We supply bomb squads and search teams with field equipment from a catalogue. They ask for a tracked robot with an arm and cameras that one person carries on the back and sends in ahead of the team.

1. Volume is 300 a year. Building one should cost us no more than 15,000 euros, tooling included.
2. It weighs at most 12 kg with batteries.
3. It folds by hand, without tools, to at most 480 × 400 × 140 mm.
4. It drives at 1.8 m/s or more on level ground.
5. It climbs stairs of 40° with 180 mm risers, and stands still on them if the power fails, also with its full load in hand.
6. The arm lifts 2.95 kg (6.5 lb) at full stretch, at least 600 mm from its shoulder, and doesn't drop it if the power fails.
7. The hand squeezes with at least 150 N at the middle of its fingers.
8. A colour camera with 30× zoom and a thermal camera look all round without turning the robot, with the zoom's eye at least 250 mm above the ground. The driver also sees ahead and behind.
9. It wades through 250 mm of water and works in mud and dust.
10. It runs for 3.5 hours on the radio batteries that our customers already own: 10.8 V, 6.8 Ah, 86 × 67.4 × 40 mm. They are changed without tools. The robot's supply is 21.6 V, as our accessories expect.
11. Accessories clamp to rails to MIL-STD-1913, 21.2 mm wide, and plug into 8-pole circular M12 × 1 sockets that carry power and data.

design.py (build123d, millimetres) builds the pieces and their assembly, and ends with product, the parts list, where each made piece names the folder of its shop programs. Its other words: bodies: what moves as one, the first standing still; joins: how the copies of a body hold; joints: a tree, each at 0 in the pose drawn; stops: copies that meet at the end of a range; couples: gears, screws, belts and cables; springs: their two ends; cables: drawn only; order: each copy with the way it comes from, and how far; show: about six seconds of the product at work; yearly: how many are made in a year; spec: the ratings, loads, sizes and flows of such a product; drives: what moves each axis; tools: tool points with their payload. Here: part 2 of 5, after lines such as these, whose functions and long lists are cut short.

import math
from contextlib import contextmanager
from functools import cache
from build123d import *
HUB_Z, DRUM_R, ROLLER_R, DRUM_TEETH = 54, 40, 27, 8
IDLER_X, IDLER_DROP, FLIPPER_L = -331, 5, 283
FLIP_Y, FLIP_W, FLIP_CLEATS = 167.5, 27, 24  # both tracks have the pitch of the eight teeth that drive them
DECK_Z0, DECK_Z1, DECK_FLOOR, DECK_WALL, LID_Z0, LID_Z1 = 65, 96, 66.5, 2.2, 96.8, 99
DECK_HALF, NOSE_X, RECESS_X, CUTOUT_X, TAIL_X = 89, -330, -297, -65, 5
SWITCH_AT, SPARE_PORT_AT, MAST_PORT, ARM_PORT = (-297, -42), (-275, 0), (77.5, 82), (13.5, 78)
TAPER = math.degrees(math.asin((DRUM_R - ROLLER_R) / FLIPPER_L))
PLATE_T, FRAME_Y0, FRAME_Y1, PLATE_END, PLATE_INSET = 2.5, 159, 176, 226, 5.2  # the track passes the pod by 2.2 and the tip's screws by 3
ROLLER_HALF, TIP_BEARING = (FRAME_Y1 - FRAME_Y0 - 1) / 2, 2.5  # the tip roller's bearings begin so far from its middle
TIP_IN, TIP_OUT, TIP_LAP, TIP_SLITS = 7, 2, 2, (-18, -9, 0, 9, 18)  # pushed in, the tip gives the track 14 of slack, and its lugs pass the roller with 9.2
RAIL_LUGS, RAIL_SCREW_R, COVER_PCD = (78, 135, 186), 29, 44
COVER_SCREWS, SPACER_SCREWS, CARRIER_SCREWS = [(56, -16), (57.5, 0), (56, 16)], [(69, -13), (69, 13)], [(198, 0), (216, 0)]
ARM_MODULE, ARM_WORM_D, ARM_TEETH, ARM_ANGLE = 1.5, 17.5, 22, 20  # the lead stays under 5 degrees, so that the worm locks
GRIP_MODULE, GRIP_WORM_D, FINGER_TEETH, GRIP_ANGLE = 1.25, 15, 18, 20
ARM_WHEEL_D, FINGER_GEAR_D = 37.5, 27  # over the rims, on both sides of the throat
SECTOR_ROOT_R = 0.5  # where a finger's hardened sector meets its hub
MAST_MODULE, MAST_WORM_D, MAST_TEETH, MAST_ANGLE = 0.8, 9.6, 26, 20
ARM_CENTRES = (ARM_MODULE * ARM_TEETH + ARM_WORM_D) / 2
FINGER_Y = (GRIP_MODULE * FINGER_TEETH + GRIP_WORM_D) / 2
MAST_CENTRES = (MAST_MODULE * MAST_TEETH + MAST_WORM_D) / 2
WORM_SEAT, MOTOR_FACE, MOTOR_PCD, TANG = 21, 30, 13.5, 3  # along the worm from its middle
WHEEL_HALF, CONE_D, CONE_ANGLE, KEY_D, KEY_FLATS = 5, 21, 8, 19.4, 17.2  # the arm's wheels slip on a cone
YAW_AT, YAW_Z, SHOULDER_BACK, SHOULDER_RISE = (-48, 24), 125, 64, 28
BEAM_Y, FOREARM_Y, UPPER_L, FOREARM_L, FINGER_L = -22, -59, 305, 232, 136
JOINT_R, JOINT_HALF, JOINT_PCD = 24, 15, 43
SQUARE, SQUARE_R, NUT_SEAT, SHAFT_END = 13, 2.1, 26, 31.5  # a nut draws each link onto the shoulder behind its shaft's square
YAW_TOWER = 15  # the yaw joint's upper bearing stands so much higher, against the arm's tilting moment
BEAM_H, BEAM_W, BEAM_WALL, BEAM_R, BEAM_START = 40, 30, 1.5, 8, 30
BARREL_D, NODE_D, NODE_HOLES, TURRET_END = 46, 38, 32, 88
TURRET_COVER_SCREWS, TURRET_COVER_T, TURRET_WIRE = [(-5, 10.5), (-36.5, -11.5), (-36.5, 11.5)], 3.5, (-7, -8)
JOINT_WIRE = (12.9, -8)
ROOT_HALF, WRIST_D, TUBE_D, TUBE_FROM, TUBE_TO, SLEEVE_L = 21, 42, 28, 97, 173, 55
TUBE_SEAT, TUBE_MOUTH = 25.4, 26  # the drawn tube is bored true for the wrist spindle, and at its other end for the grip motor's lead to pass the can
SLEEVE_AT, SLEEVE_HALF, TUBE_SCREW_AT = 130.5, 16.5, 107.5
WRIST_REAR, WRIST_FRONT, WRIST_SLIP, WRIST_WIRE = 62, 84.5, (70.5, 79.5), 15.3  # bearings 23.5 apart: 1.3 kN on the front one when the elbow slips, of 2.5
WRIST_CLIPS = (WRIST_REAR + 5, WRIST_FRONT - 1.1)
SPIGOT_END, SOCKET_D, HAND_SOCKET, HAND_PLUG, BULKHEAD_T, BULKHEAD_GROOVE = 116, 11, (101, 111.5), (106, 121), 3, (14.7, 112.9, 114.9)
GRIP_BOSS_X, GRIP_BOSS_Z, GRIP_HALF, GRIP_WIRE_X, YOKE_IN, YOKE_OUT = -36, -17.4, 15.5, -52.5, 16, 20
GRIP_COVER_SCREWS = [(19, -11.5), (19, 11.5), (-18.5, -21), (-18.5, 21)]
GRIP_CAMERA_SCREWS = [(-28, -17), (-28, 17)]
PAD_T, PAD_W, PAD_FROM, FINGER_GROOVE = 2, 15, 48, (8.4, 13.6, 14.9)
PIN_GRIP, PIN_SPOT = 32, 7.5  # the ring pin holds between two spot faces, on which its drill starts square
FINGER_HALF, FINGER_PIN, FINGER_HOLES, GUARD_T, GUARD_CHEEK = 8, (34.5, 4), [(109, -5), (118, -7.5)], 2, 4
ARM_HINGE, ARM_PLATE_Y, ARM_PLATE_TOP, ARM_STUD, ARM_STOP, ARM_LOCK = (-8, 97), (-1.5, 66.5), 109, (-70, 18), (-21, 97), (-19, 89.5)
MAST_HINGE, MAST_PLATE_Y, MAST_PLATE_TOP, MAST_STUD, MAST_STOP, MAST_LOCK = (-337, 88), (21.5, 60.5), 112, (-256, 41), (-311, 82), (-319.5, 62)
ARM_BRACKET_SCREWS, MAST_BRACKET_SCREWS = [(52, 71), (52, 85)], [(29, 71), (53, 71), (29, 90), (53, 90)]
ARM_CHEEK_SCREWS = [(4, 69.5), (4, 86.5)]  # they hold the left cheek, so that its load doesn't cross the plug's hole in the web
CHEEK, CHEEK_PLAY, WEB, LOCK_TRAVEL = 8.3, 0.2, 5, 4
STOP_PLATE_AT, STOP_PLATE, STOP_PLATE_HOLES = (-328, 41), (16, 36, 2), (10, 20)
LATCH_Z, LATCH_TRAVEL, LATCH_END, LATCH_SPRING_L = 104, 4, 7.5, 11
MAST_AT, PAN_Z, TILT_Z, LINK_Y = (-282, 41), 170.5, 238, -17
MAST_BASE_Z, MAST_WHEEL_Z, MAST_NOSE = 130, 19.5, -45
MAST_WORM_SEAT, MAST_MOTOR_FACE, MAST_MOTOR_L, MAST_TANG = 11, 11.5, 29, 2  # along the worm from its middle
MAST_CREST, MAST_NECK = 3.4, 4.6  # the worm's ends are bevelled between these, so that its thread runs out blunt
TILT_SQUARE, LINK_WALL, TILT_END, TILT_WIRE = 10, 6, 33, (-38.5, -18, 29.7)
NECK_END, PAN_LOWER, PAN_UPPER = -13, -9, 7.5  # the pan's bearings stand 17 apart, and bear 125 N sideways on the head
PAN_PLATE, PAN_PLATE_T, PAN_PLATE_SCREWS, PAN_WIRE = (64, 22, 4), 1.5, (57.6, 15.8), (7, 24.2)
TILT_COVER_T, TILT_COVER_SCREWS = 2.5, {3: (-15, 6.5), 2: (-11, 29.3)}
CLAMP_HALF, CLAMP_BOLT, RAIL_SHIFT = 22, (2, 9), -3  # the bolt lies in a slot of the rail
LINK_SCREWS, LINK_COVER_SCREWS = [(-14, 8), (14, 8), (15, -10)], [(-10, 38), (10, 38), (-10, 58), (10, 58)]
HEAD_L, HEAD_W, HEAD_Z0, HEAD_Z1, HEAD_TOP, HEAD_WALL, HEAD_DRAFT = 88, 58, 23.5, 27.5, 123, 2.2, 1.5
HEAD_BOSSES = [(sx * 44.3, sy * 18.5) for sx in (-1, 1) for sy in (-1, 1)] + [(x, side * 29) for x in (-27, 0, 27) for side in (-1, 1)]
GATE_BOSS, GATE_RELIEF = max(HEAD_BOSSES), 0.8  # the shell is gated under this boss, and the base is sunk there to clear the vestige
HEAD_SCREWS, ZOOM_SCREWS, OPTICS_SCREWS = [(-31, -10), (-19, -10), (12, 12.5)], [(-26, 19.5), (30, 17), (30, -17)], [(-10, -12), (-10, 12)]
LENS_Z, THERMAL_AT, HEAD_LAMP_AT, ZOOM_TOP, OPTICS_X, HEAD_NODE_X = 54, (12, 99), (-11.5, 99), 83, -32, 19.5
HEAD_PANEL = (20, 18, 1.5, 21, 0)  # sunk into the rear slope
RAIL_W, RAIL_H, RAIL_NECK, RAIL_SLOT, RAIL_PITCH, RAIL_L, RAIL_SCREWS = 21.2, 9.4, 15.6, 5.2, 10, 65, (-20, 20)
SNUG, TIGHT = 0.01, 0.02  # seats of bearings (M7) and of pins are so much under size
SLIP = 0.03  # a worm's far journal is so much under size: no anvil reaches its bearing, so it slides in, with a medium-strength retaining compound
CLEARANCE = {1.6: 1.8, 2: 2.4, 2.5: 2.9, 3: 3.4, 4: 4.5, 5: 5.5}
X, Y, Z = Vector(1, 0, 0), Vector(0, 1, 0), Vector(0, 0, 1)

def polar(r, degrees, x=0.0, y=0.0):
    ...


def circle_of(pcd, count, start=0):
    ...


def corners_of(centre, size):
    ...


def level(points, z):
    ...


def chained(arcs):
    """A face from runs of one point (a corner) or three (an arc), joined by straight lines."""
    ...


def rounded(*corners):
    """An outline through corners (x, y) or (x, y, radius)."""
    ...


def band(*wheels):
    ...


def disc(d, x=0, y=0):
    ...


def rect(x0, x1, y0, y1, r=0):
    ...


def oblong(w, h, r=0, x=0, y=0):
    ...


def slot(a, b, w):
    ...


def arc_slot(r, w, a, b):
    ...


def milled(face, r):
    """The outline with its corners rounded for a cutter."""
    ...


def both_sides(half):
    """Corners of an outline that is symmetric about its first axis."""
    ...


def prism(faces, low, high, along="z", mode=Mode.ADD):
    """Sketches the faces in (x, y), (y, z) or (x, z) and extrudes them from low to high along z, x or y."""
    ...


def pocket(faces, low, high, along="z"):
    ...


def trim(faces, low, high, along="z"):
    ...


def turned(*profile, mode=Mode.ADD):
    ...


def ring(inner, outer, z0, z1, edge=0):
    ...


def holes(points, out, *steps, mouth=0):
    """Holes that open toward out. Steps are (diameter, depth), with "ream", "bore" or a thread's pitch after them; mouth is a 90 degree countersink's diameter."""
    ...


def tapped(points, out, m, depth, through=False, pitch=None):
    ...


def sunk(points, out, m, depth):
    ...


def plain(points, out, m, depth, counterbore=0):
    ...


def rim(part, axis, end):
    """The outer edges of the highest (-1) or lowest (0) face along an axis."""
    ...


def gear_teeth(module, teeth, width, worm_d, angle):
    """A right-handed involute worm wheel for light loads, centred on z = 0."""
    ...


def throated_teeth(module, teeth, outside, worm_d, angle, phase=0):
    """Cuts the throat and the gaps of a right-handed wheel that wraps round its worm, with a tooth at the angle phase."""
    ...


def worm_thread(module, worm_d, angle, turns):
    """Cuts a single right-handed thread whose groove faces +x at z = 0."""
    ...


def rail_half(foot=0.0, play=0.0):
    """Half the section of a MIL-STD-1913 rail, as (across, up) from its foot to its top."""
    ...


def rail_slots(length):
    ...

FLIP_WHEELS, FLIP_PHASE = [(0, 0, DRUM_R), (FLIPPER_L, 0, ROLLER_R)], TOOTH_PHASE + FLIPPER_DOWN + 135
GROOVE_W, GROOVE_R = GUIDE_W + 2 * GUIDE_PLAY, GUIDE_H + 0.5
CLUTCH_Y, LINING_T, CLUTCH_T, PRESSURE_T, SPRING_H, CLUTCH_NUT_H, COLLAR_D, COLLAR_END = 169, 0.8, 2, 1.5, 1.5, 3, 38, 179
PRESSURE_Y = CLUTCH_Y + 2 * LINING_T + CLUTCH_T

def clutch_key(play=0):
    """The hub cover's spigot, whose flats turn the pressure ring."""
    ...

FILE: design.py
def make_pressure_ring():
    with BuildPart() as washer:
        prism(disc(31.5) - clutch_key(0.3), 0, PRESSURE_T)
    return washer.part


# ======================================================================== flippers

def rail_screws():
    return [(x, side * y) for t in RAIL_LUGS for x, y, _ in [(Rot(0, 0, -TAPER) * Pos(t, RAIL_SCREW_R)).position] for side in (-1, 1)]


def flipper_plate(start, out):
    face = PLATE_T if out > 0 else 0
    prism(band(*[(x, y, r - PLATE_INSET) for x, y, r in FLIP_WHEELS]), 0, PLATE_T)
    trim(rect(start, PLATE_END, -50, 50), 0, PLATE_T)
    pocket([slot((x - TIP_IN, y), (x + TIP_OUT, y), 3.4) for x, y in CARRIER_SCREWS], 0, PLATE_T)
    sunk(level(rail_screws() + SPACER_SCREWS, face), Z * out, 3, PLATE_T)


def cover_outline(inset=0):
    return band((0, 0, 28 - inset), (52, -16, 10 - inset), (52, 16, 10 - inset))


def make_outer_plate():
    with BuildPart() as plate:
        flipper_plate(-50, 1)
        pocket(cover_outline(1.4), 0, PLATE_T)
    return plate.part


def make_inner_plate():
    with BuildPart() as plate:
        flipper_plate(46, -1)
        sunk(level(COVER_SCREWS[::2], 0), -Z, 3, PLATE_T)
    return plate.part


def make_hub_cover():
    outside = FRAME_Y1 + PLATE_T
    floor = COLLAR_END + 0.2 - outside
    with BuildPart() as cover:
        prism(cover_outline(), 0, PLATE_T)
        chamfer(rim(cover, Axis.Z, -1), 0.5)
        prism(cover_outline(1.5), -PLATE_T, 0)  # passes through the outer plate, and carries the flipper from hub to spacer
        turned((0, -PLATE_T), (COLLAR_D + 1, -PLATE_T), (COLLAR_D, 0.5 - PLATE_T), (COLLAR_D, floor), (0, floor), mode=Mode.SUBTRACT)  # seat of the hub's collar
        prism(clutch_key(), PRESSURE_Y + 0.2 - outside, floor)
        sunk(level(circle_of(COVER_PCD, 4, 45) + COVER_SCREWS, PLATE_T), Z, 3, 2 * PLATE_T)
    return cover.part


def make_flipper_spacer():
    with BuildPart() as spacer:
        prism(rounded(*both_sides([(73.5, 17, 4), (58, 21, 10), (47, 21, 4)])), FRAME_Y0, FRAME_Y1)
        pocket([oblong(9, 17, 3.2, 67), *[oblong(11, 8, 3.2, 55, side * 7.8) for side in (-1, 1)]], FRAME_Y0, FRAME_Y1)
        tapped(level(COVER_SCREWS + SPACER_SCREWS, FRAME_Y1), Z, 3, FRAME_Y1 - FRAME_Y0, True)
    return spacer.part


def make_flipper_rail():
    half, under = (FRAME_Y1 - FRAME_Y0) / 2, DRUM_R - 5
    lugs = [c for t in RAIL_LUGS for c in ((t - 6, under - 2, 3), (t - 6, RAIL_SCREW_R - 5, 5), (t + 6, RAIL_SCREW_R - 5, 5), (t + 6, under - 2, 3))]
    with BuildPart() as rail:
        prism(rect(36, PLATE_END - 3, under, DRUM_R - 0.2, 1), -13, 13)
        prism(rounded((36, under + 2), (36, under - 2, 1), *lugs, (PLATE_END - 3, under - 2, 1), (PLATE_END - 3, under + 2)), -half, half)
        pocket(rect(30, PLATE_END, -GROOVE_W / 2, GROOVE_W / 2), DRUM_R - GROOVE_R, DRUM_R, "y")
        tapped([(t, RAIL_SCREW_R, half) for t in RAIL_LUGS], Z, 3, 2 * half, True)
    return rail.part


def make_tip_carrier():
    y0, y1, cheek = FRAME_Y0 - PLATE_T, FRAME_Y1 + PLATE_T, PLATE_END + TIP_IN
    inside = both_sides([(180, (FRAME_Y1 - FRAME_Y0) / 2 - TIP_LAP), (cheek + 3, (FRAME_Y1 - FRAME_Y0) / 2 - TIP_LAP), (cheek + 7, (FRAME_Y1 - FRAME_Y0) / 2, 6.2), (320, (FRAME_Y1 - FRAME_Y0) / 2)])
    with BuildPart() as carrier:
        prism(band((cheek + 2, 27, 2), (cheek + 2, -27, 2), (FLIPPER_L, 0, ROLLER_R - 2)), y0, y1)
        lap = [(CARRIER_SCREWS[0][0] - 5, 7, 2), (PLATE_END - 4, 7, 3.2), (PLATE_END - 4, 21.5, 2), (cheek, 21.5, 3.2), (cheek, 26), (cheek + 2, 26)]
        prism(rounded(*both_sides(lap)), FRAME_Y0, FRAME_Y1)  # slides between the plates
        for across in ((-40, -7), (7, 40)):
            pocket(Pos(0, FLIP_Y) * rounded(*inside), *across, "y")
        pocket([rect(252, 320, FRAME_Y0, FRAME_Y1, 3.2), rect(cheek + 8, 250, FRAME_Y0, FRAME_Y1, 3.2), rect(PLATE_END - 5, cheek + 6, FRAME_Y0 + TIP_LAP, FRAME_Y1 - TIP_LAP, 3.2)], -7, 7, "y")
        pocket([slot((PLATE_END + 1.6, v), (cheek + 2, v), 3.2) for v in TIP_SLITS], y0, y1)  # a blade in these levers the tip outward
        tapped(level(CARRIER_SCREWS, FRAME_Y1), Z, 3, FRAME_Y1 - FRAME_Y0, True)
        plain([(FLIPPER_L, 0, y1)], Z, 4, y1 - y0)
    return carrier.part


def make_tip_roller():
    with BuildPart() as roller:
        end = lambda s: [(14, s * TIP_BEARING), (16 - 2 * TIGHT, s * TIP_BEARING), (16 - 2 * TIGHT, s * ROLLER_HALF, 0.3), (2 * ROLLER_R, s * ROLLER_HALF, 0.8),
                         (2 * ROLLER_R, s * GROOVE_W / 2), (2 * (ROLLER_R - GROOVE_R), s * GROOVE_W / 2)]
        turned(*end(-1), *end(1)[::-1])
        for side in (-1, 1):
            pocket(disc(42) - disc(21.5), *sorted((side * 1.5, side * ROLLER_HALF)))
    return roller.part


def make_tip_axle():
    with BuildPart() as axle:
        half = (FRAME_Y1 - FRAME_Y0) / 2
        turned((0, -half), (8, -half, 0.3), (8, -TIP_BEARING), (10, -TIP_BEARING), (10, TIP_BEARING), (8, TIP_BEARING), (8, half, 0.3), (0, half))
        tapped([(0, 0, half)], Z, 4, 2 * half, True)
    return axle.part


# ======================================================================== folding plates

def hinge_bracket(hinge, face_x, ys, cheek, stop, lock, screws):
    """A web that is screwed to the deck, with a cheek on each side of the plate."""
    way = math.copysign(1, hinge[0] - face_x)
    y0, y1, web = ys[0] - CHEEK_PLAY, ys[1] + CHEEK_PLAY, face_x + way * WEB
    prism(cheek, y0 - CHEEK, y1 + CHEEK, "y")
    pocket(rect(*sorted((web, web + way * 90)), y0, y1), HUB_Z, 110, "z")
    trim(rounded((face_x, y0 - CHEEK + 3.5), (face_x + way * 3.5, y0 - CHEEK), (face_x + way * 90, y0 - CHEEK), (face_x + way * 90, y1 + CHEEK), (face_x, y1 + CHEEK)), HUB_Z, 110)
    sunk([(web, y, z) for y, z in screws], X * way, 4, WEB)
    for y, out in ((y0 - CHEEK, -Y), (y1 + CHEEK, Y)):
        holes([(hinge[0], y, hinge[1])], out, (6.03, CHEEK, "ream"), mouth=6.7)
        holes([(stop[0], y, stop[1])], out, (4 - TIGHT, CHEEK, "ream"), mouth=4.6)
    tapped([(lock[0], y1 + CHEEK, lock[1])], Y, 5, CHEEK, True)


def make_arm_bracket():
    x, z = ARM_HINGE
    with BuildPart() as bracket:
        cheek = rounded((CUTOUT_X, DECK_Z0), (-56, DECK_Z0, 3), (-34, 84.5, 8), (x + 7, 84.5, 7), (x + 7, z + 7, 7), (-27, z + 7, 4), (-38, DECK_Z1, 8), (CUTOUT_X, DECK_Z1))
        hinge_bracket(ARM_HINGE, CUTOUT_X, ARM_PLATE_Y, cheek, ARM_STOP, ARM_LOCK, ARM_BRACKET_SCREWS)
        for y in (ARM_PLATE_Y[0] - CHEEK_PLAY - CHEEK, ARM_PLATE_Y[1] + CHEEK_PLAY + CHEEK - 5.5):
            pocket(rounded((-59, 68, 3.2), (-31, 93, 3.2), (-59, 93, 3.2)), y, y + 5.5, "y")
        holes([(CUTOUT_X + WEB, *ARM_PORT)], X, (17, WEB))
        plain([(CUTOUT_X, *p) for p in ARM_CHEEK_SCREWS], -X, 4, WEB)
    return bracket.part


def make_mast_bracket():
    x, z = MAST_HINGE
    with BuildPart() as bracket:
        cheek = rounded((RECESS_X, DECK_Z0), (RECESS_X, DECK_Z1), (x - 8, DECK_Z1, 8), (x - 8, z - 5, 8), (x + 14, MAST_LOCK[1] - 6.5, 5.5), (x + 24, MAST_LOCK[1] - 6.5, 4), (x + 32, DECK_Z0, 6.2))
        hinge_bracket(MAST_HINGE, RECESS_X, MAST_PLATE_Y, cheek, MAST_STOP, MAST_LOCK, MAST_BRACKET_SCREWS)
    return bracket.part


def plate_fittings(hinge, ys, stud, top, lock):
    """Holes for the hinge pins, the latch slide with its stop pin, the stud, and the screw that locks the plate folded."""
    for y, out in zip(ys, (-Y, Y)):
        holes([(hinge[0], y, hinge[1])], out, (6 - TIGHT, 11.5, "ream"), (5.7, 13), mouth=6.6)
    holes([(stud[0], ys[0], LATCH_Z)], -Y, (8, stud[1] - ys[0] + LATCH_END + LATCH_SPRING_L))
    holes([(*stud, LID_Z1)], -Z, (7.6, 8.6), mouth=9.4)
    holes([(stud[0], stud[1] - 13, top)], Z, (3 - TIGHT, top - LID_Z1, "ream"))
    holes([(lock[0], ys[1], lock[1])], Y, (5.5, 3.9))


def make_arm_plate():
    x, z = ARM_HINGE
    with BuildPart() as plate:
        prism(rounded((-78, LID_Z1), (x - 7, LID_Z1), (x - 7, z - 7, 6), (x + 7, z - 7, 6), (x + 7, LID_Z1), (x + 16, LID_Z1), (x + 16, ARM_PLATE_TOP, 1.5), (-78, ARM_PLATE_TOP, 1.5)), *ARM_PLATE_Y, "y")
        pocket(oblong(SQUARE, SQUARE, SQUARE_R, *YAW_AT), LID_Z1, ARM_PLATE_TOP)
        pocket([rect(-74, -28, 38, 62.5, 5.2), rect(-37, -26, 3, 50, 5.2)], LID_Z1, LID_Z1 + 7.5)
        plate_fittings(ARM_HINGE, ARM_PLATE_Y, ARM_STUD, ARM_PLATE_TOP, (2 * x - ARM_LOCK[0], 2 * z - ARM_LOCK[1]))
    return plate.part


def make_mast_plate():
    x, z = MAST_HINGE
    with BuildPart() as plate:
        prism(rounded((x - 8, 70, 2), (x + 8, 70, 5), (x + 8, LID_Z1), (-249, LID_Z1), (-249, MAST_PLATE_TOP, 1.5), (x - 8, MAST_PLATE_TOP, 8)), *MAST_PLATE_Y, "y")
        pocket([rect(a, b, MAST_AT[1] - 15, MAST_AT[1] + 15, 5.3) for a, b in ((-319.5, -307.5), (-302.5, -267.5))], LID_Z1, LID_Z1 + 10)
        pocket(oblong(STOP_PLATE[0] + 0.2, 50, 0, *STOP_PLATE_AT), MAST_PLATE_TOP - STOP_PLATE[2], MAST_PLATE_TOP)
        tapped(level(corners_of(STOP_PLATE_AT, STOP_PLATE_HOLES), MAST_PLATE_TOP - STOP_PLATE[2]), Z, 2, 5)
        tapped([(*STOP_PLATE_AT, MAST_PLATE_TOP - STOP_PLATE[2])], Z, 4, 7.2)
        plate_fittings(MAST_HINGE, MAST_PLATE_Y, MAST_STUD, MAST_PLATE_TOP, (x + z - MAST_LOCK[1], z + MAST_LOCK[0] - x))
        tapped([(MAST_AT[0] + RAIL_SHIFT + u, MAST_AT[1], MAST_PLATE_TOP) for u in RAIL_SCREWS], Z, 3, 7.5)
        tapped([(x - 8, MAST_AT[1], 79)], -X, 4, 8)
    return plate.part


def make_stop_plate():
    with BuildPart() as plate:  # meets the stop pins when the mast is folded
        length, width, t = STOP_PLATE
        prism(oblong(length, width, 2), 0, t)
        sunk(level(corners_of((0, 0), STOP_PLATE_HOLES), t), Z, 2, t)
        plain([(0, 0, t)], Z, 4, t)
    return plate.part


def make_latch_slide():
    with BuildPart() as slide:  # its stud stands at z = 0 along y; pushing it up z frees the stud
        turned((0, -27.5), (7.9, -27.5, -1.5), (7.9, LATCH_END, 0.4), (0, LATCH_END))
        pocket([slot((0, -LATCH_TRAVEL), (0, LATCH_END), 3.1), disc(6, 0, -LATCH_TRAVEL + 0.2)], -5, 5, "y")
        pocket(slot((0, -LATCH_TRAVEL), (0, LATCH_END), 5.2), -5, 0.1, "y")
        pocket(rounded((5, 3.3), (-0.4, -2.1, 1.3), (5, -7.5)), -5, 5, "x")  # a ramp of 45 degrees, on which the stud's dome pushes it back
        pocket(slot((0, -13 - LATCH_TRAVEL), (0, -13), 3.05), -5, 5, "y")  # its stop pin runs here
    return slide.part


def make_latch_stud():
    with BuildPart() as stud:
        turned((0, -9), (4, -9, 0.5), (4, -1.3), (3, -1.3), (3, 0), (6.9, 0), (6.9, 0.9), (2.7, 0.9), (2.7, 5), (4.8, 5), (4.8, 7.8, -2.2), (0, 7.8))
        pocket(disc(10) - hexagon(6), 0, 0.9)  # for a socket
    return stud.part


def make_latch_spring():
    with BuildPart() as spring:
        ring(5.8, 7, 0, LATCH_SPRING_L)
    return spring.part


# ======================================================================== arm joints inside

def worm_bore(at, out, mouth, *before):
    """The seats of a worm's two bearings and the thread of its motor mount, from a face that lies at mouth from the worm's middle."""
    holes([Vector(at) + out * mouth], out, *before, (24, mouth - WORM_SEAT - 2, 1), (23, mouth - WORM_SEAT), (22 - SNUG, mouth + WORM_SEAT, "bore"), (18, mouth + WORM_SEAT + 0.6))


def wheel_room():
    """The wheel's room, the seats of bearing and seal, and the threads of the cover."""
    pocket(disc(39), -JOINT_HALF, 7)
    holes([(0, 0, 7)], -Z, (26 - SNUG, 5, "bore"), (23, 8, "bore"), mouth=26.6)
    tapped(level(circle_of(JOINT_PCD, 4, 45), -JOINT_HALF), -Z, 2, 6.8)


def joint_plan(end, width):
    r = JOINT_R
    return chained([[polar(r, t) for t in (10.5, 90, 180)], [polar(9, t, 9 - r, 9 - width) for t in (180, 225, 270)], [(end, -width)], [(end, 0)],
                    [polar(5.35, t, *polar(r + 5.35, 10.5)) for t in (270, 230, 190.5)]])


def make_joint_housing():
    with BuildPart() as housing:
        prism(joint_plan(BEAM_START, BEAM_H), -JOINT_HALF, JOINT_HALF)
        trim(rounded((-BEAM_H, -JOINT_HALF, BEAM_R), (30, -JOINT_HALF), (30, JOINT_HALF), (-BEAM_H, JOINT_HALF, BEAM_R)), -30, 50, "x")
        prism(oblong(BEAM_H - 2 * BEAM_WALL - 0.2, BEAM_W - 2 * BEAM_WALL - 0.2, BEAM_R - BEAM_WALL, -BEAM_H / 2), BEAM_START, BEAM_START + 12, "x")
        chamfer(rim(housing, Axis.X, -1), 0.4)
        wheel_room()
        worm_bore((0, -ARM_CENTRES, 0), X, BEAM_START + 12, (24.5, BEAM_START + 8 - MOTOR_FACE))
        holes([(BEAM_START + 12, JOINT_WIRE[1], -9.8)], X, (5, 27))
        holes([(BEAM_START + 12, -7.3, z) for z in (-1.5, 7)], X, (7, 17))  # to lighten it
    return housing.part


def node_room(d, corner, land=6):
    """A round room less the two lands that carry a node board."""
    return milled(disc(d).cut(*[slot((side * NODE_HOLES / 2, 0), (side * NODE_D, 0), land) for side in (-1, 1)]), corner)


def node_seat(centre, out, along):
    """The seat of a round cap and, under it, two lands with the threads of a node board."""
    add(Plane(centre, x_dir=along, z_dir=out) * Solid.extrude(node_room(NODE_D + 2, 2.2, 5.2), (0, 0, -4.6)), mode=Mode.SUBTRACT)
    holes([centre], out, (NODE_D + 3, 2.5, "bore"))
    tapped([Vector(centre) - out * 2.5 + along * (side * NODE_HOLES / 2) for side in (-1, 1)], out, 2, 4.8)


def make_turret():
    x, z, r, far = SHOULDER_BACK, -SHOULDER_RISE, BARREL_D / 2, -BEAM_H
    face = YAW_AT[1] - BEAM_Y - JOINT_HALF - 1
    with BuildPart() as turret:
        prism(joint_plan(TURRET_END, -far), -JOINT_HALF, JOINT_HALF)
        with BuildSketch(Plane.XZ) as saddle:
            add([disc(BARREL_D, x, z), rect(30, TURRET_END, -JOINT_HALF, 0)])
            fillet(saddle.vertices().filter_by_position(Axis.X, 35, x), 6.5)
            add(rounded((x, z), (x + r, z), (x + r, -JOINT_HALF + 1), (x, -JOINT_HALF + 1)))
        extrude(amount=-far)
        prism(disc(BARREL_D, x, z), 0, face, "y")
        chamfer(rim(turret, Axis.Y, -1), 1)
        pocket(oblong(SQUARE, SQUARE, SQUARE_R, x, z), face - 10, face, "y")
        wheel_room()
        worm_bore((0, -ARM_CENTRES, 0), X, TURRET_END, (25, TURRET_END - MOTOR_FACE - 4))
        node_seat((x, far, z), -Y, X)
        pocket(Pos(x, z) * node_room(NODE_D + 1, 7.3), far, face - 10, "y")
        pocket(rect(27, TURRET_END - 9, -11, -2, 3.2), -2, JOINT_HALF)
        holes([(TURRET_END, *TURRET_WIRE)], X, (9, 73))  # cable way
        tapped([(TURRET_END, *p) for p in TURRET_COVER_SCREWS], X, 2, 6.2)
    return turret.part


def make_turret_cover():
    with BuildPart() as cover:
        prism(rect(-BEAM_H, 0, -JOINT_HALF, JOINT_HALF, 2), 0, TURRET_COVER_T)
        pocket(band((-ARM_CENTRES, 0, 12), (*TURRET_WIRE, 4.5)), 0, TURRET_COVER_T - 1)  # the motor's lead turns here, from the can's end into the cable way
        sunk(level(TURRET_COVER_SCREWS, TURRET_COVER_T), Z, 2, TURRET_COVER_T)
    return cover.part


def cone(z):
    return CONE_D + 2 * z * math.tan(math.radians(CONE_ANGLE)), z


def joint_shaft(*tail):
    with BuildPart() as shaft:
        turned(*tail, (16, -12.5, 0.8), (16, -6.1, -0.5), (KEY_D, -6.1), (KEY_D, -4.6), cone(-4.6), cone(5.5), (cone(5.5)[0], 6.5),
               (19.5, 6.5), (19.5, 7), (17, 7), (17, NUT_SEAT - 0.5, 0.5), (12, NUT_SEAT - 0.5), (12, SHAFT_END, 0.6), (8, SHAFT_END, 0.3))
        pocket([oblong(20, 4, 0, 0, side * (KEY_FLATS / 2 + 2)) for side in (-1, 1)], -6.1, -4.6)
        pocket(disc(20) - oblong(SQUARE - 0.05, SQUARE - 0.05, SQUARE_R), JOINT_HALF + 1, NUT_SEAT)
    return shaft.part


def make_joint_shaft():
    return joint_shaft((8, -21.3, 0.5), (12, -21.3, 0.3), (12, -12.5))


def make_yaw_shaft():
    end, shoulder = -21.3 - YAW_TOWER, -11.5 - YAW_TOWER
    return joint_shaft((8, end, 0.5), (12, end, 0.3), (12, shoulder), (14, shoulder), (14, -12.5))


def make_shaft_nut():
    with BuildPart() as nut:
        turned((12.2, 0), (19, 0, 0.3), (19, 5), (12, 5), (12, 1.2), (12.2, 1.2))
        holes(level(circle_of(15.5, 6), 5), Z, (2, 3))  # for a tubular pin key
    return nut.part

def make_arm_wheel():
    with BuildPart() as wheel:  # throated, case-hardened and phosphated; it runs slowly on its polished worm in EP grease, and its clutch slips before its teeth give
        turned(cone(-WHEEL_HALF), (ARM_WHEEL_D, -WHEEL_HALF), (ARM_WHEEL_D, WHEEL_HALF), cone(WHEEL_HALF))
        throated_teeth(ARM_MODULE, ARM_TEETH, ARM_WHEEL_D, ARM_WORM_D, ARM_ANGLE)
    return wheel.part


def make_key_washer():
    with BuildPart() as washer:  # turns with the shaft, so that a slipping wheel can't undo the nut
        prism(disc(31.5), 0, 1.5)
        pocket(disc(KEY_D + 0.3) & oblong(30, KEY_FLATS + 0.3), 0, 1.5)
    return washer.part


def make_ring_nut():
    with BuildPart() as nut:
        ring(16, 25, 0, 3.5)
        holes(level(circle_of(20.5, 4), 0), -Z, (2.5, 2.4))  # for a pin spanner
    return nut.part


def long_worm(module, pitch_d, angle, turns):
    tip = pitch_d + 2 * module
    with BuildPart() as worm:
        turned((5, -WORM_SEAT), (10 - SLIP, -WORM_SEAT, 0.3), (10 - SLIP, 6 - WORM_SEAT), (11.8, 6 - WORM_SEAT), (11.8, -9.5), (tip, -9.5), (tip, 9.5), (11.8, 9.5), (11.8, WORM_SEAT - 6),
               (10, WORM_SEAT - 6), (10, MOTOR_FACE - 4, 0.3), (0, MOTOR_FACE - 4), (0, 16), (5, 16))
        worm_thread(module, pitch_d, angle, turns)
        pocket(oblong(14, TANG + 0.05), MOTOR_FACE - 9.3, MOTOR_FACE)
    return worm.part


def make_arm_worm():
    return long_worm(ARM_MODULE, ARM_WORM_D, ARM_ANGLE, 3)


def make_grip_worm():
    return long_worm(GRIP_MODULE, GRIP_WORM_D, GRIP_ANGLE, 3)


def make_motor_mount():
    with BuildPart() as mount:
        turned((18.6, WORM_SEAT), (21.8, WORM_SEAT, 0.3), (21.8, WORM_SEAT + 3), (24, WORM_SEAT + 3, 0.7), (24, MOTOR_FACE, 0.7), (6.5, MOTOR_FACE), (6.5, MOTOR_FACE - 3.5), (18.6, MOTOR_FACE - 3.5))
        pocket([slot(polar(12.1, t), polar(15, t), 3.2) for t in range(45, 360, 90)], MOTOR_FACE - 1.5, MOTOR_FACE)  # for a tubular key that slips over the motor
        sunk(level(circle_of(MOTOR_PCD, 3), MOTOR_FACE - 3.5), -Z, 2, 3.5)
    return mount.part


def make_joint_cover():
    with BuildPart() as cover:
        turned((18.6, -19), (2 * JOINT_R, -19, 0.3), (2 * JOINT_R, -JOINT_HALF, 0.3), (38.95, -JOINT_HALF), (38.95, -12.5, 0.4), (21 - SNUG, -12.5, 0.3), (21 - SNUG, -17.5), (18.6, -17.5))
        plain(level(circle_of(JOINT_PCD, 4, 45), -19), -Z, 2, 4)
        holes([(*JOINT_WIRE, -19)], -Z, (5, 6.5), mouth=5.8)
    return cover.part


def make_yaw_cover():
    top = -19 - YAW_TOWER
    with BuildPart() as cover:
        turned((21, top), (28, top, 0.3), (28, -19), (2 * JOINT_R, -19, 0.3), (2 * JOINT_R, -JOINT_HALF, 0.3), (38.95, -JOINT_HALF), (38.95, -12.5, 0.4), (24.3, -12.5, 0.3),
               (24.3, top + 8), (24 - SNUG, top + 7.5), (24 - SNUG, top + 1.5), (21, top + 1.5))
        pocket(arc_slot(16, 3.4, -45, -15), -19, -12.5)  # cable way
        plain(level(circle_of(JOINT_PCD, 4, 45), -19), -Z, 2, 4)
    return cover.part


def joint_cap(top):
    with BuildPart() as cap:
        turned((0, top), (38.6, top, -1.5), (38.6, -21), (2 * JOINT_R, -21, 0.3), (2 * JOINT_R, -19), (35.6, -19), (35.6, top + 1.5, -0.8), (0, top + 1.5))
        plain(level(circle_of(JOINT_PCD, 4, 45), -21), -Z, 2, 2)
    return cap.part


def make_joint_cap():
    return joint_cap(-28)


def make_yaw_cap():
    return joint_cap(-28 - YAW_TOWER)


def round_cap(height):
    with BuildPart() as cap:  # a blade under its chamfer lifts it
        turned((0, height), (BARREL_D, height, 1.2), (BARREL_D, 0, 0.6), (NODE_D + 3.08, 0), (NODE_D + 3.08, -2.4, 0.3), (NODE_D + 1, -2.4), (NODE_D + 1, height - 1.3), (0, height - 1.3))
    return cap.part


def make_barrel_cap():
    return round_cap(4.2)


def make_elbow_cap():
    return round_cap(8)


def make_upper_arm():
    with BuildPart() as beam:  # bonded over both joint housings; the limb is changed whole, at its two shaft nuts and its plugs
        prism(oblong(BEAM_H, BEAM_W, BEAM_R) - oblong(BEAM_H - 2 * BEAM_WALL, BEAM_W - 2 * BEAM_WALL, BEAM_R - BEAM_WALL), BEAM_START, UPPER_L - BEAM_START, "x")
    return beam.part


def make_forearm_root():
    r = BARREL_D / 2
    with BuildPart() as root:
        prism(rounded((-r, -r, r), (30, -r), (30, r), (-r, r, r)), -ROOT_HALF, ROOT_HALF)
        chamfer(rim(root, Axis.X, -1), 1.8)
        pocket(oblong(SQUARE, SQUARE, SQUARE_R), ROOT_HALF - 10, ROOT_HALF)
        pocket(Rot(0, 0, 90) * node_room(NODE_D - 0.5, 6.3), -ROOT_HALF, ROOT_HALF - 10)
        node_seat((0, 0, -ROOT_HALF), -Z, Y)
        holes([(30, 0, 0)], X, (36, 9, 1.5), (34.5, 16), (26, 20.3))  # the thread's core hole opens wide into the node's room
        tapped([(7, r, 1)], Y, 12, 12, True, 1)
    return root.part


def make_wrist_housing():
    with BuildPart() as housing:
        turned((30, 21.5), (36, 21.5, 1), (36, 27.5), (34, 27.5), (34, 30), (WRIST_D, 30, 0.5), (WRIST_D, 84, 0.5), (38, 84), (38, 77.5), (38.4, 77.5), (38.4, 75.5), (34, 75.5, 0.3),
               (34, WRIST_REAR + 5), (26 - SNUG, WRIST_REAR + 5, 0.3), (26 - SNUG, WRIST_REAR), (23.5, WRIST_REAR), (23.5, 61.5), (6.5, 61.5), (6.5, 58), (30, 58),
               (30, 56), (38, 56), (38, 33), (30, 33))
        sunk(level(circle_of(MOTOR_PCD, 3), 61.5), Z, 2, 3.5)
        holes([(WRIST_WIRE, 0, WRIST_REAR + 5)], Z, (3.2, 11))  # the leads of slip ring and encoder pass the bearing here
    return housing.part


def make_wrist_nose():
    shoulder = WRIST_FRONT + 7
    with BuildPart() as nose:
        turned((34.4, 77.7), (38, 77.7, 0.6), (38, 82), (36.4, 82), (36.4, 84), (WRIST_D - 1, 84), (WRIST_D - 1, 88, 1), (35, 88), (35, 94.5, 1.5), (23, 94.5, 0.3), (23, shoulder + 0.3),
               (27.5, shoulder + 0.3), (27.5, shoulder), (30 - SNUG, shoulder), (30 - SNUG, 81, 0.4), (34.4, 81))
    return nose.part


def make_wrist_coupling():
    with BuildPart() as coupling:  # turns the spindle through a tolerance ring, which slips at 3.5 N m
        ring(0, 12, 62, 68, 0.3)
        pocket(oblong(8, TANG + 0.05, 1.3), 62, 68)
    return coupling.part


def make_wrist_spindle():
    spigot, (floor, mouth) = TUBE_SEAT - 0.08, HAND_SOCKET
    grooves = [corner for z in WRIST_CLIPS for corner in ((17, z), (16.2, z), (16.2, z + 1.1), (17, z + 1.1))]
    with BuildPart() as spindle:
        turned((0, 68), (14, 68), (14, 62, 0.3), (17, 62, 0.4), *grooves, (17, 95), (30, 95, 0.3), (30, TUBE_FROM, 0.3), (spigot, TUBE_FROM), (spigot, SPIGOT_END, 0.5),
               (17, SPIGOT_END, 0.7), (17, mouth), (SOCKET_D, mouth, 0.3), (SOCKET_D, floor), (9, floor), (9, 69), (0, 69))
        pocket(rect(-2.2, 2.2, WRIST_SLIP[1], WRIST_FRONT + 1, 1.6), -9, -3, "x")  # the slip ring's leads go in here, before its rotor
        for side in (-1, 1):
            tapped([(side * spigot / 2, 0, TUBE_SCREW_AT)], X * side, 3, 4.9)
    return spindle.part


def make_hand_bulkhead():
    (groove, low, high), nose, face = BULKHEAD_GROOVE, HAND_SOCKET[1] + 0.3, SPIGOT_END + 0.3
    with BuildPart() as bulkhead:  # shuts the forearm tube and carries its plug; its O-ring shuts the spindle
        turned((SOCKET_D, nose), (16.85, nose, 0.3), (16.85, low), (groove, low), (groove, high), (16.85, high), (16.85, face), (TUBE_SEAT - 0.05, face),
               (TUBE_SEAT - 0.05, face + BULKHEAD_T, 0.15), (SOCKET_D, face + BULKHEAD_T, 0.3))
    return bulkhead.part


def make_forearm_tube():
    with BuildPart() as tube:
        ring(TUBE_D - 3, TUBE_D, TUBE_FROM, TUBE_TO)
        holes([(0, 0, TUBE_FROM)], -Z, (TUBE_SEAT, SPIGOT_END + 0.3 + BULKHEAD_T - TUBE_FROM, "bore"), mouth=TUBE_SEAT + 0.6)
        holes([(0, 0, TUBE_TO)], Z, (TUBE_MOUTH, 33, "bore"))
        for side in (-1, 1):
            plain([(side * TUBE_D / 2, 0, TUBE_SCREW_AT)], X * side, 3, 2)
    return tube.part


def sleeve_section():
    top = 20.5 - RAIL_H
    quarter = [(SLEEVE_HALF, 7), *[(y, z + top) for y, z in rail_half()[1:]]]
    half = quarter + [(-y, z) for y, z in quarter[::-1]]
    return half + [(-y, -z) for y, z in half]


def make_rail_sleeve():
    with BuildPart() as sleeve:
        prism(rounded(*sleeve_section()), -SLEEVE_L / 2, SLEEVE_L / 2, "x")
        for low in (-20.5, 17.5):
            pocket([oblong(RAIL_SLOT, 30, 0, x) for x in rail_slots(SLEEVE_L)], low, low + 3)
        holes([(SLEEVE_L / 2, 0, 0)], X, (TUBE_D + 0.1, SLEEVE_L, "bore"))
        for side in (-1, 1):
            sunk([(TUBE_SCREW_AT - SLEEVE_AT, side * SLEEVE_HALF, 0)], Y * side, 3, 3)  # the gripper comes off here
    return sleeve.part


# ======================================================================== gripper

def gripper_plan():
    return rounded(*both_sides([(24, 15, 4), (15.5, 16.5, 5.2), (15.5, 28.5, 7.5), (-22, 28.5, 8), (GRIP_BOSS_X - 2, 23.2, 20), (-56, 16.5, 6), (-70, 16.5, 2)]))


def make_gripper_housing():
    pivots = [(0, side * FINGER_Y) for side in (-1, 1)]
    with BuildPart() as housing:
        prism(gripper_plan(), -GRIP_HALF, GRIP_HALF)
        pocket(rect(-24, 30, -35, 35), -GRIP_HALF, -13)
        prism(disc(BARREL_D - 1, GRIP_BOSS_X), GRIP_BOSS_Z, -13)
        pocket(oblong(27, 53, 8), -13, 13)
        node_seat((GRIP_BOSS_X, 0, GRIP_BOSS_Z), -Z, Y)
        worm_bore((0, 0, 0), -X, 70, (TUBE_D + 0.1, 11, "bore"), (TUBE_MOUTH + 0.5, 20), (24.5, 70 - MOTOR_FACE - 4))
        holes(level(pivots, GRIP_HALF), Z, (12, 2.5, "ream"))
        pocket(slot((GRIP_WIRE_X, -3), (GRIP_WIRE_X, 3), 5.2), -13, -10.5)  # cable ways
        holes([(GRIP_WIRE_X, 0, GRIP_HALF)], Z, (5, 5))
        tapped(level(GRIP_COVER_SCREWS, -13), -Z, 2, 4)
        tapped(level(GRIP_CAMERA_SCREWS, GRIP_HALF), Z, 3, 6.5)
    return housing.part


def make_gripper_cover():
    with BuildPart() as cover:
        prism(gripper_plan(), -GRIP_HALF, -13)
        pocket([disc(BARREL_D + 0.6, GRIP_BOSS_X), rect(-80, -23.7, -35, 35)], -GRIP_HALF, -13)
        holes([(0, side * FINGER_Y, -GRIP_HALF) for side in (-1, 1)], -Z, (12, 2.5, "ream"))
        sunk(level(GRIP_COVER_SCREWS, -GRIP_HALF), -Z, 2, 2.5)
    return cover.part


def finger_gear(phase):
    with BuildPart() as gear:  # throated, hardened and run in EP grease, so that one sector alone bears the drive's peak; stainless, as its pin's ends get wet
        tip, reach, (groove, low, high) = FINGER_GEAR_D, WHEEL_HALF + SECTOR_ROOT_R, FINGER_GROOVE
        end = lambda s: [(tip, s * WHEEL_HALF), (13, s * WHEEL_HALF, -SECTOR_ROOT_R), (13, s * 11.9), (9.96, s * 11.9), (9.96, s * low), (groove, s * low), (groove, s * high), (9.96, s * high),
                         (9.96, s * (YOKE_OUT - 1), 0.3), (0, s * (YOKE_OUT - 1))]
        turned(*end(-1)[::-1], *end(1))
        throated_teeth(GRIP_MODULE, FINGER_TEETH, tip, GRIP_WORM_D, GRIP_ANGLE, phase)
        pocket(disc(2 * tip) - band((0, 0, 6.5), (*polar(22, -175), 0), (*polar(22, -120), 0), (*polar(22, -65), 0)), -reach, reach)  # only the sector that meshes stays
        for side in (-1, 1):
            pocket([oblong(14, 4, 0, 0, y) for y in (-5.48, 5.48)], *sorted((side * YOKE_IN, side * YOKE_OUT)))
            tapped([(0, 0, side * (YOKE_OUT - 1))], Z * side, 3, 8.5)
    return gear.part


def make_lower_finger_gear():
    return finger_gear(-90)


def make_upper_finger_gear():
    return finger_gear(-90 + 180 / FINGER_TEETH)


def finger_outline():
    shut = 0.15 - FINGER_Y + PAD_T
    return rounded((-11, -11, 10), (30, -5, 30), (62, -0.5, 70), (98, -7, 50), (116, shut, 5), (FINGER_L, shut, 1), (FINGER_L, -12, 2), (126, -10, 4), (123, -3, 4), (110, 1, 12),
                   (66, 15, 100), (-11, 11, 10))


def make_finger_pad():
    with BuildPart() as pad:
        prism(Pos(0, -PAD_T) * finger_outline() - finger_outline(), -PAD_W / 2, PAD_W / 2)
        trim(rect(PAD_FROM, FINGER_L - 1.5, -30, 30), -PAD_W, PAD_W)
    return pad.part


def make_finger():
    with BuildPart() as finger:
        prism(finger_outline(), -YOKE_OUT, YOKE_OUT)
        trim(rounded(*both_sides([(FINGER_L + 1, FINGER_HALF), (47, FINGER_HALF, 12), (33, YOKE_OUT, 6), (-12, YOKE_OUT)])), -25, 20, "y")
        pocket(rect(-20, 30, -YOKE_IN, YOKE_IN, 5), -25, 20, "y")
        pocket(rect(-15, 5.05, -3.5, 3.5, 1.55), -YOKE_OUT, YOKE_OUT)  # takes the flats of its gear
        for side in (-1, 1):
            low, high = sorted((side * (YOKE_IN - 1), side * YOKE_OUT))
            pocket(rounded((12, -3, 1.6), (24.5, 8, 1.6), (11, 7, 1.6)), low, high)
            pocket(slot(FINGER_PIN, (FINGER_PIN[0] + PIN_SPOT, FINGER_PIN[1]), PIN_SPOT), *sorted((side * PIN_GRIP / 2, side * YOKE_OUT)))
            holes([(0, 0, side * YOKE_OUT)], Z * side, (10.5, 1))
        holes([(*FINGER_PIN, PIN_GRIP / 2)], Z, (5, PIN_GRIP))
        holes(level(FINGER_HOLES, FINGER_HALF), Z, (4, 2 * FINGER_HALF))
    return finger.part


def make_finger_guard():
    x, y = FINGER_HOLES[0]
    with BuildPart() as guard:  # lies on the back of the upper finger
        prism(Pos(0, GUARD_T) * finger_outline() - Pos(0, 0.05) * finger_outline(), -FINGER_HALF, FINGER_HALF + GUARD_CHEEK)
        trim(rect(55, x, -2, 30), -YOKE_OUT, YOKE_OUT)
        prism((Pos(0, GUARD_T) * finger_outline()) & slot((x, y + 2), (x - 12, y + 8), 15), FINGER_HALF, FINGER_HALF + GUARD_CHEEK)
        tapped([(x, y, FINGER_HALF + GUARD_CHEEK)], Z, 3, GUARD_CHEEK, True)
        holes([(x - 9, y + 4, FINGER_HALF + GUARD_CHEEK)], Z, (4, GUARD_CHEEK))
    return guard.part


def make_gripper_camera_housing():
    with BuildPart() as housing:
        prism(rect(-62, -11, -21.5, 21.5, 9), GRIP_HALF, 29)
        fillet(rim(housing, Axis.Z, -1), 3)
        pocket([rect(-58, -32, -18, 18, 6), *[rect(-24, -15, *sorted((side * 7, side * 17)), 3.2) for side in (-1, 1)]], GRIP_HALF, 27)
        holes([(-11, 0, 22)], X, (10, 24, "ream"))
        plain(level(GRIP_CAMERA_SCREWS, 29), Z, 3, 13.5, 7.5)
    return housing.part


# ======================================================================== camera mast

def jaw_hook():
    """The face that draws the clamp down on the lower bevel of a MIL-STD-1913 rail."""
    y, z = rail_half()[1]
    return [(y + 0.3, 1.5), (y + 0.3, z + 0.3), (y + 3.1, z + 3.1)]


def clamp_section():
    top = MAST_BASE_Z - MAST_PLATE_TOP
    fixed = [(15, top), (15, 1.5), *jaw_hook(), (RAIL_W / 2 + 0.3, 6.8), (RAIL_W / 2 - 2.3, RAIL_H)]
    return [*[(-y, z) for y, z in fixed], (12, RAIL_H), (12, 16.2), (15, 16.2), (15, top)]


def jaw_section():
    return [(15, 1.5), (15, 16), (12, 16), (12, 13.5), (12.4, 13.5), (12.4, 7.9), *jaw_hook()[1::-1]]


def make_mast_clamp():
    top, (x, z) = MAST_BASE_Z - MAST_PLATE_TOP, CLAMP_BOLT
    with BuildPart() as clamp:  # for a MIL-STD-1913 rail
        prism(rounded(*clamp_section()), -CLAMP_HALF, CLAMP_HALF, "x")
        tapped([(u, 0, top) for u in (-12, 12)], Z, 4, top - RAIL_H, True)
        holes([(x, 12, z)], Y, (5.5, 21))
        tapped([(x, -15, z)], -Y, 5, 6, True)
    return clamp.part


def make_clamp_jaw():
    x, z = CLAMP_BOLT
    with BuildPart() as jaw:
        prism(rounded(*jaw_section()), -CLAMP_HALF, CLAMP_HALF, "x")
        plain([(x, 10.5, z)], -Y, 5, 4.5)
    return jaw.part


def make_mast_base():
    z = MAST_BASE_Z
    with BuildPart() as base:
        turned((0, z), (52, z, 0.5), (52, z + 4, 1), (47, z + 4), (47, z + 22, 0.4), (42, z + 22), (42, z + 16), (42.5, z + 16), (42.5, z + 13.5), (40, z + 13.5), (40, z + 3), (0, z + 3))
        plain([(x, 0, z + 3) for x in (-12, 12)], Z, 4, 3)
        tapped([(0, 23.5, z + 9.3)], Y, 8, 4.2, True, 1)
    return base.part


def make_pan_post():
    z, top = MAST_BASE_Z + 22, PAN_Z + NECK_END - 0.5
    with BuildPart() as post:
        turned((18, z - 5.5), (42, z - 5.5, 0.7), (42, z - 2), (40.4, z - 2), (40.4, z), (47, z), (47, z + 1.5), (33, top), (18, top, 0.4))
        pocket(disc(38) - disc(24), z - 5.5, z + 1)
    return post.part


def clutch_seat(low):
    """The outside of a mast spindle from its upper bearing's seat to the end of its thread."""
    return (12, low), (12, 15.5, 0.2), (10, 15.5), (10, 29), (9, 29.5)


def make_mast_spindle():
    foot, collar = MAST_BASE_Z + 16.5 - PAN_Z, NECK_END - 0.5
    with BuildPart() as shaft:  # its foot holds the slip ring
        turned((12.55, foot, 0.3), (18.05, foot, 0.4), (18.05, collar), (20, collar), (20, PAN_LOWER, 0.3), (17, PAN_LOWER), (17, PAN_LOWER + 5.5), (14, PAN_LOWER + 7), (14, PAN_UPPER - 0.5),
               *clutch_seat(PAN_UPPER - 0.5), (6, 29.5, 0.4), (6, -8.5), (12.55, -8.5))
    return shaft.part


def make_tilt_spindle():
    with BuildPart() as shaft:
        turned((6, -LINK_WALL - 4.3, 0.4), (10, -LINK_WALL - 4.3, 0.5), (10, 0.3 - LINK_WALL), (13, 0.3 - LINK_WALL, 0.5), (13, 0), (15, 0), (15, 4, 0.3), *clutch_seat(4),
               (9, TILT_END + 1.3, 0.3), (6, TILT_END + 1.3, 0.4))
        pocket(disc(16) - oblong(TILT_SQUARE, TILT_SQUARE, SQUARE_R), -LINK_WALL, 0)
    return shaft.part


def make_mast_wheel():
    with BuildPart() as wheel:
        add(gear_teeth(MAST_MODULE, MAST_TEETH, 6, MAST_WORM_D, MAST_ANGLE))
        pocket(disc(10.03), -3, 3)
    return wheel.part


def make_mast_worm():
    with BuildPart() as worm:
        tip, seat = MAST_WORM_D + 2 * MAST_MODULE, MAST_WORM_SEAT
        end = lambda s, d: [(tip, s * MAST_CREST), (7.4, s * MAST_NECK), (7.4, s * (seat - 3.5)), (d, s * (seat - 3.5)), (d, s * seat, 0.2), (0, s * seat)]
        turned(*end(-1, 6 - SLIP)[::-1], *end(1, 6))
        worm_thread(MAST_MODULE, MAST_WORM_D, MAST_ANGLE, 3)
        pocket(oblong(8, MAST_TANG + 0.05), seat - 3.2, seat)
    return worm.part


def make_motor_plug():
    with BuildPart() as plug:  # shuts the motor's bore, and takes the end play out of the worm's bearings
        turned((4, 0), (14, 0, 0.4), (14, 3, 0.4), (4, 3))
        holes(level(circle_of(9, 2), 3), Z, (2, 2))  # for a pin key
    return plug.part


def mast_worm_bore(face):
    """The bore for the worm's bearings, its motor and their plug, from the face at this x."""
    middle, thread = -face, MAST_NOSE + 6 - face
    holes([(face, -MAST_CENTRES, MAST_WHEEL_Z)], -X, (14, thread, 0.5), (13.5, thread + 1.5), (13.05, middle - MAST_MOTOR_FACE, "bore"), (13 - SNUG, middle + MAST_WORM_SEAT, "bore"), (11, middle + MAST_WORM_SEAT + 0.6))


def make_pan_housing():
    face = MAST_NOSE + PAN_PLATE_T
    with BuildPart() as housing:
        prism(oblong(*PAN_PLATE[:2], 10, 0, 19), face, 21, "x")
        chamfer(rim(housing, Axis.X, -1), 2)
        prism(oblong(*PAN_PLATE, 0, 19), face, face + 5.5, "x")
        prism(disc(33), NECK_END, 8)
        pocket(rect(-37.5, -17, -6, 27.5, 5.3), 8, 21)
        pocket([rect(-37.5, 18, 16.7, 27.5, 5.3), rect(-37.5, -17, 11, 27.5, 5.3)], 8, 26.5)
        holes([(0, 0, NECK_END)], -Z, (26 - SNUG, PAN_LOWER + 5 - NECK_END, "bore"), mouth=26.6)
        holes([(0, 0, 30)], Z, (24.04, 24 - PAN_UPPER, "bore"), (24 - SNUG, 30 - PAN_UPPER, "bore"), (22, 25 - PAN_LOWER))
        mast_worm_bore(face)
        holes([(face, *PAN_WIRE)], -X, (4.8, 36))
        tapped([(face, 0, 19)], -X, 2, 5)
        tapped([(face, *p) for p in corners_of((0, 19), PAN_PLATE_SCREWS)], -X, 1.6, 4)
        tapped([(-25, -MAST_CENTRES, 30)], Z, 3, 4.3, True)
        tapped(level(LINK_SCREWS, 30), Z, 3, 7.5)
    return housing.part


def make_pan_plate():
    motor, wire = (MAST_CENTRES, MAST_WHEEL_Z - 19), (-PAN_WIRE[0], PAN_WIRE[1] - 19)
    with BuildPart() as plate:
        prism(oblong(*PAN_PLATE), 0, PAN_PLATE_T)
        pocket([disc(CLEARANCE[2]), *[disc(CLEARANCE[1.6], *p) for p in corners_of((0, 0), PAN_PLATE_SCREWS)]], 0, PAN_PLATE_T)
        pocket([slot(motor, (8, wire[1]), 4.8), slot((8, wire[1]), wire, 4.8)], 0, PAN_PLATE_T)  # the motor's lead turns back here
    return plate.part


def make_pan_cover():
    with BuildPart() as cover:
        prism(oblong(58, 18, 8.9), 0, 2)
        chamfer(rim(cover, Axis.Z, -1), 0.5)
        sunk([(0, 0, 2)], Z, 2, 2)
    return cover.part


def make_tilt_link():
    z, back = TILT_Z - PAN_Z, LINK_Y - 14
    with BuildPart() as link:
        prism(rounded((-19.5, LINK_Y), (19.5, LINK_Y), (19.5, 19.5, 15), (-19.5, 19.5, 15)), 30, 39)
        prism(rounded((-14, 30), (14, 30), (14, z + 14, 14), (-14, z + 14, 14)), back, LINK_Y, "y")
        pocket(slot((0, 37), (0, z), 10), back, back + 6, "y")
        pocket(disc(20.5, 0, z), back, LINK_Y - LINK_WALL, "y")
        pocket(oblong(TILT_SQUARE + 0.05, TILT_SQUARE + 0.05, SQUARE_R, 0, z), back, LINK_Y, "y")
        holes([(0, back + 6, 35.3)], -Y, (4.5, 34))
        holes([(0, 0, 30)], -Z, (5, 4, "ream"), (4.8, 7.4))
        holes([(0, 8.5, 30)], -Z, (5, 7.4))
        plain(level(LINK_SCREWS, 30), -Z, 3, 5)
        holes(level(LINK_SCREWS, 39), Z, (6, 4))
        tapped([(x, back, v) for x, v in LINK_COVER_SCREWS], -Y, 2, 5)
    return link.part


def make_link_cover():
    z = TILT_Z - PAN_Z
    with BuildPart() as cover:
        prism(rounded((-13, 31, 2), (13, 31, 2), (13, z + 13, 13), (-13, z + 13, 13)), 0, 1.9)
        plain(level(LINK_COVER_SCREWS, 1.9), Z, 2, 1.9)
    return cover.part


def make_tilt_housing():
    with BuildPart() as housing:
        prism(rounded((MAST_NOSE, -HEAD_Z0), (17, -HEAD_Z0), (15, 15, 15), (-13, 15, 14), (-17, -6.5, 5.5), (MAST_NOSE, -6.5, 1)), 1, TILT_END)
        holes([(0, 0, 1)], -Z, (21 - SNUG, 8, "bore"), mouth=21.6)
        holes([(0, 0, TILT_END)], Z, (24, TILT_END - 15, "bore"), (21 - SNUG, TILT_END - 10, "bore"), (18.5, TILT_END - 9))
        mast_worm_bore(MAST_NOSE)
        tapped([(x, -HEAD_Z0, y - LINK_Y) for x, y in HEAD_SCREWS], -Y, 3, 6.5)
        tapped([(-25, -MAST_CENTRES, TILT_END)], Z, 3, 7.3, True)
        x, y, z = TILT_WIRE  # the motor's lead comes back in beside it, and goes up into the head
        holes([(MAST_NOSE, y, z)], -X, (3.5, x + 3 - MAST_NOSE))
        holes([(x, -HEAD_Z0, z)], -Y, (3.5, y + 3 + HEAD_Z0))
        for m, point in TILT_COVER_SCREWS.items():
            tapped([(MAST_NOSE, *point)], -X, m, 2 * m + 0.3)
    return housing.part


def make_tilt_cover():
    with BuildPart() as cover:
        prism(rect(0.3 - HEAD_Z0, -7.5, 1.3, TILT_END - 0.3, 1.5), MAST_NOSE - TILT_COVER_T, MAST_NOSE, "x")
        chamfer(rim(cover, Axis.X, 0), 0.4)
        pocket(slot((-MAST_CENTRES, MAST_WHEEL_Z), TILT_WIRE[1:], 3.4), MAST_NOSE - 1.5, MAST_NOSE, "x")  # the motor's lead turns back here
        plain([(MAST_NOSE - TILT_COVER_T, *TILT_COVER_SCREWS[3])], -X, 3, TILT_COVER_T)
        sunk([(MAST_NOSE - TILT_COVER_T, *TILT_COVER_SCREWS[2])], -X, 2, TILT_COVER_T)
    return cover.part


def make_tilt_cap():
    with BuildPart() as cap:  # its bearing steadies the spindle's free end against a blow on the head's side
        turned((0, 10.5), (29, 10.5, -2), (29, 0, 0.5), (24.07, 0), (24.07, -3, 0.3), (17 - SNUG, -3, 0.3), (17 - SNUG, 1), (15, 1), (15, 2), (22, 2), (22, 9), (0, 9))
        holes([(0, -14.5, 5)], -Y, (5, 5.5))
        holes([(10.1, 0, -3)], -Z, (1.5, 5))  # encoder lead
    return cap.part


def head_foot(grow=0):
    return oblong(HEAD_L + 2 * grow, HEAD_W + 2 * grow, 5)


def make_head_base():
    with BuildPart() as base:
        with BuildSketch(Plane.XY.offset(HEAD_Z0)) as plan:
            add([head_foot(), *[disc(5.6, *p) for p in HEAD_BOSSES]])
        extrude(amount=HEAD_Z1 - HEAD_Z0)
        pocket([rect(-12, 6, -25, 15, 3.2), rect(18, 40, -11, 11, 3.2), rect(-22, 24, -25, -16, 3.2)], HEAD_Z0 + 1.5, HEAD_Z1)
        pocket(oblong(6, 8, 0, GATE_BOSS[0] + 3.5, GATE_BOSS[1]), HEAD_Z1 - GATE_RELIEF, HEAD_Z1)
        holes(level(HEAD_BOSSES, HEAD_Z1), Z, (2.4, 4))
        sunk(level(HEAD_SCREWS, HEAD_Z1), Z, 3, 4)
        sunk(level(ZOOM_SCREWS, HEAD_Z0), -Z, 3, 4)
        holes([(TILT_WIRE[0], TILT_WIRE[2] + LINK_Y, HEAD_Z1)], Z, (3.5, 4))
        holes([(0, 21, HEAD_Z1)], Z, (5, 4))
    return base.part


def head_form(inset):
    """The head's drafted outside, or the room that lies inset within it."""
    lean = lambda z: (z - HEAD_Z1) * math.tan(math.radians(HEAD_DRAFT)) + inset
    x, y, top = HEAD_L / 2, HEAD_W / 2, HEAD_TOP - inset
    front, back = 116 - inset / 2, 105 - inset * 0.7
    with BuildPart() as form:
        prism(rounded((lean(HEAD_Z1) - x, HEAD_Z1), (x - lean(HEAD_Z1), HEAD_Z1), (x - lean(back), back), (3 - inset / 5, top), (-30 + inset / 4, top), (lean(front) - x, front)), -y, y, "y")
        trim(rounded((lean(HEAD_Z1) - y, HEAD_Z1), (y - lean(HEAD_Z1), HEAD_Z1), (y - lean(130), 130), (lean(130) - y, 130)), -x, x, "x")
        fillet([e for e in form.edges() if e.center().Z > HEAD_Z1 + 1], 5 - inset)
    return form.part


def head_outside():
    with BuildPart() as outside:
        add(head_form(0))
        for x, y in HEAD_BOSSES:
            add(Solid.make_cone(2.8, 2.55, 11, Plane((x, y, HEAD_Z1))))
        prism(disc(43, 0, LENS_Z), -44.6, -42, "x")
        prism([oblong(23.6, 23.6, 4, *HEAD_LAMP_AT), band((*THERMAL_AT, 11.3), (-3, THERMAL_AT[1] + 7, 1), (-3, THERMAL_AT[1] - 11, 0.8))], -43.3, -40.5, "x")
        add(Solid.extrude(Pos(0, 0, HEAD_TOP) * oblong(*HEAD_PANEL), (0, 0, -30)) - Pos(0, 0, -0.8) * head_form(0), mode=Mode.SUBTRACT)
    return outside.part


def head_windows():
    with BuildPart() as windows:
        prism(disc(40, 0, LENS_Z), -46, -43.1, "x")
        prism([disc(19, *THERMAL_AT), oblong(21, 21, 3, *HEAD_LAMP_AT)], -46, -41.8, "x")
        prism([disc(37, 0, LENS_Z), disc(16.5, *THERMAL_AT), oblong(19, 19, 2, *HEAD_LAMP_AT)], -46, -38, "x")
    return windows.part


def make_head_shell():
    with BuildPart() as shell:
        add(head_outside())
        add(head_form(HEAD_WALL), mode=Mode.SUBTRACT)
        add(head_windows(), mode=Mode.SUBTRACT)
        pocket([disc(1.8, *p) for p in HEAD_BOSSES], HEAD_Z1, HEAD_Z1 + 7)
    return shell.part


OPTICS_T, OPTICS_R, OPTICS_TOP, OPTICS_BACK = 1.5, 1.5, 112, -6
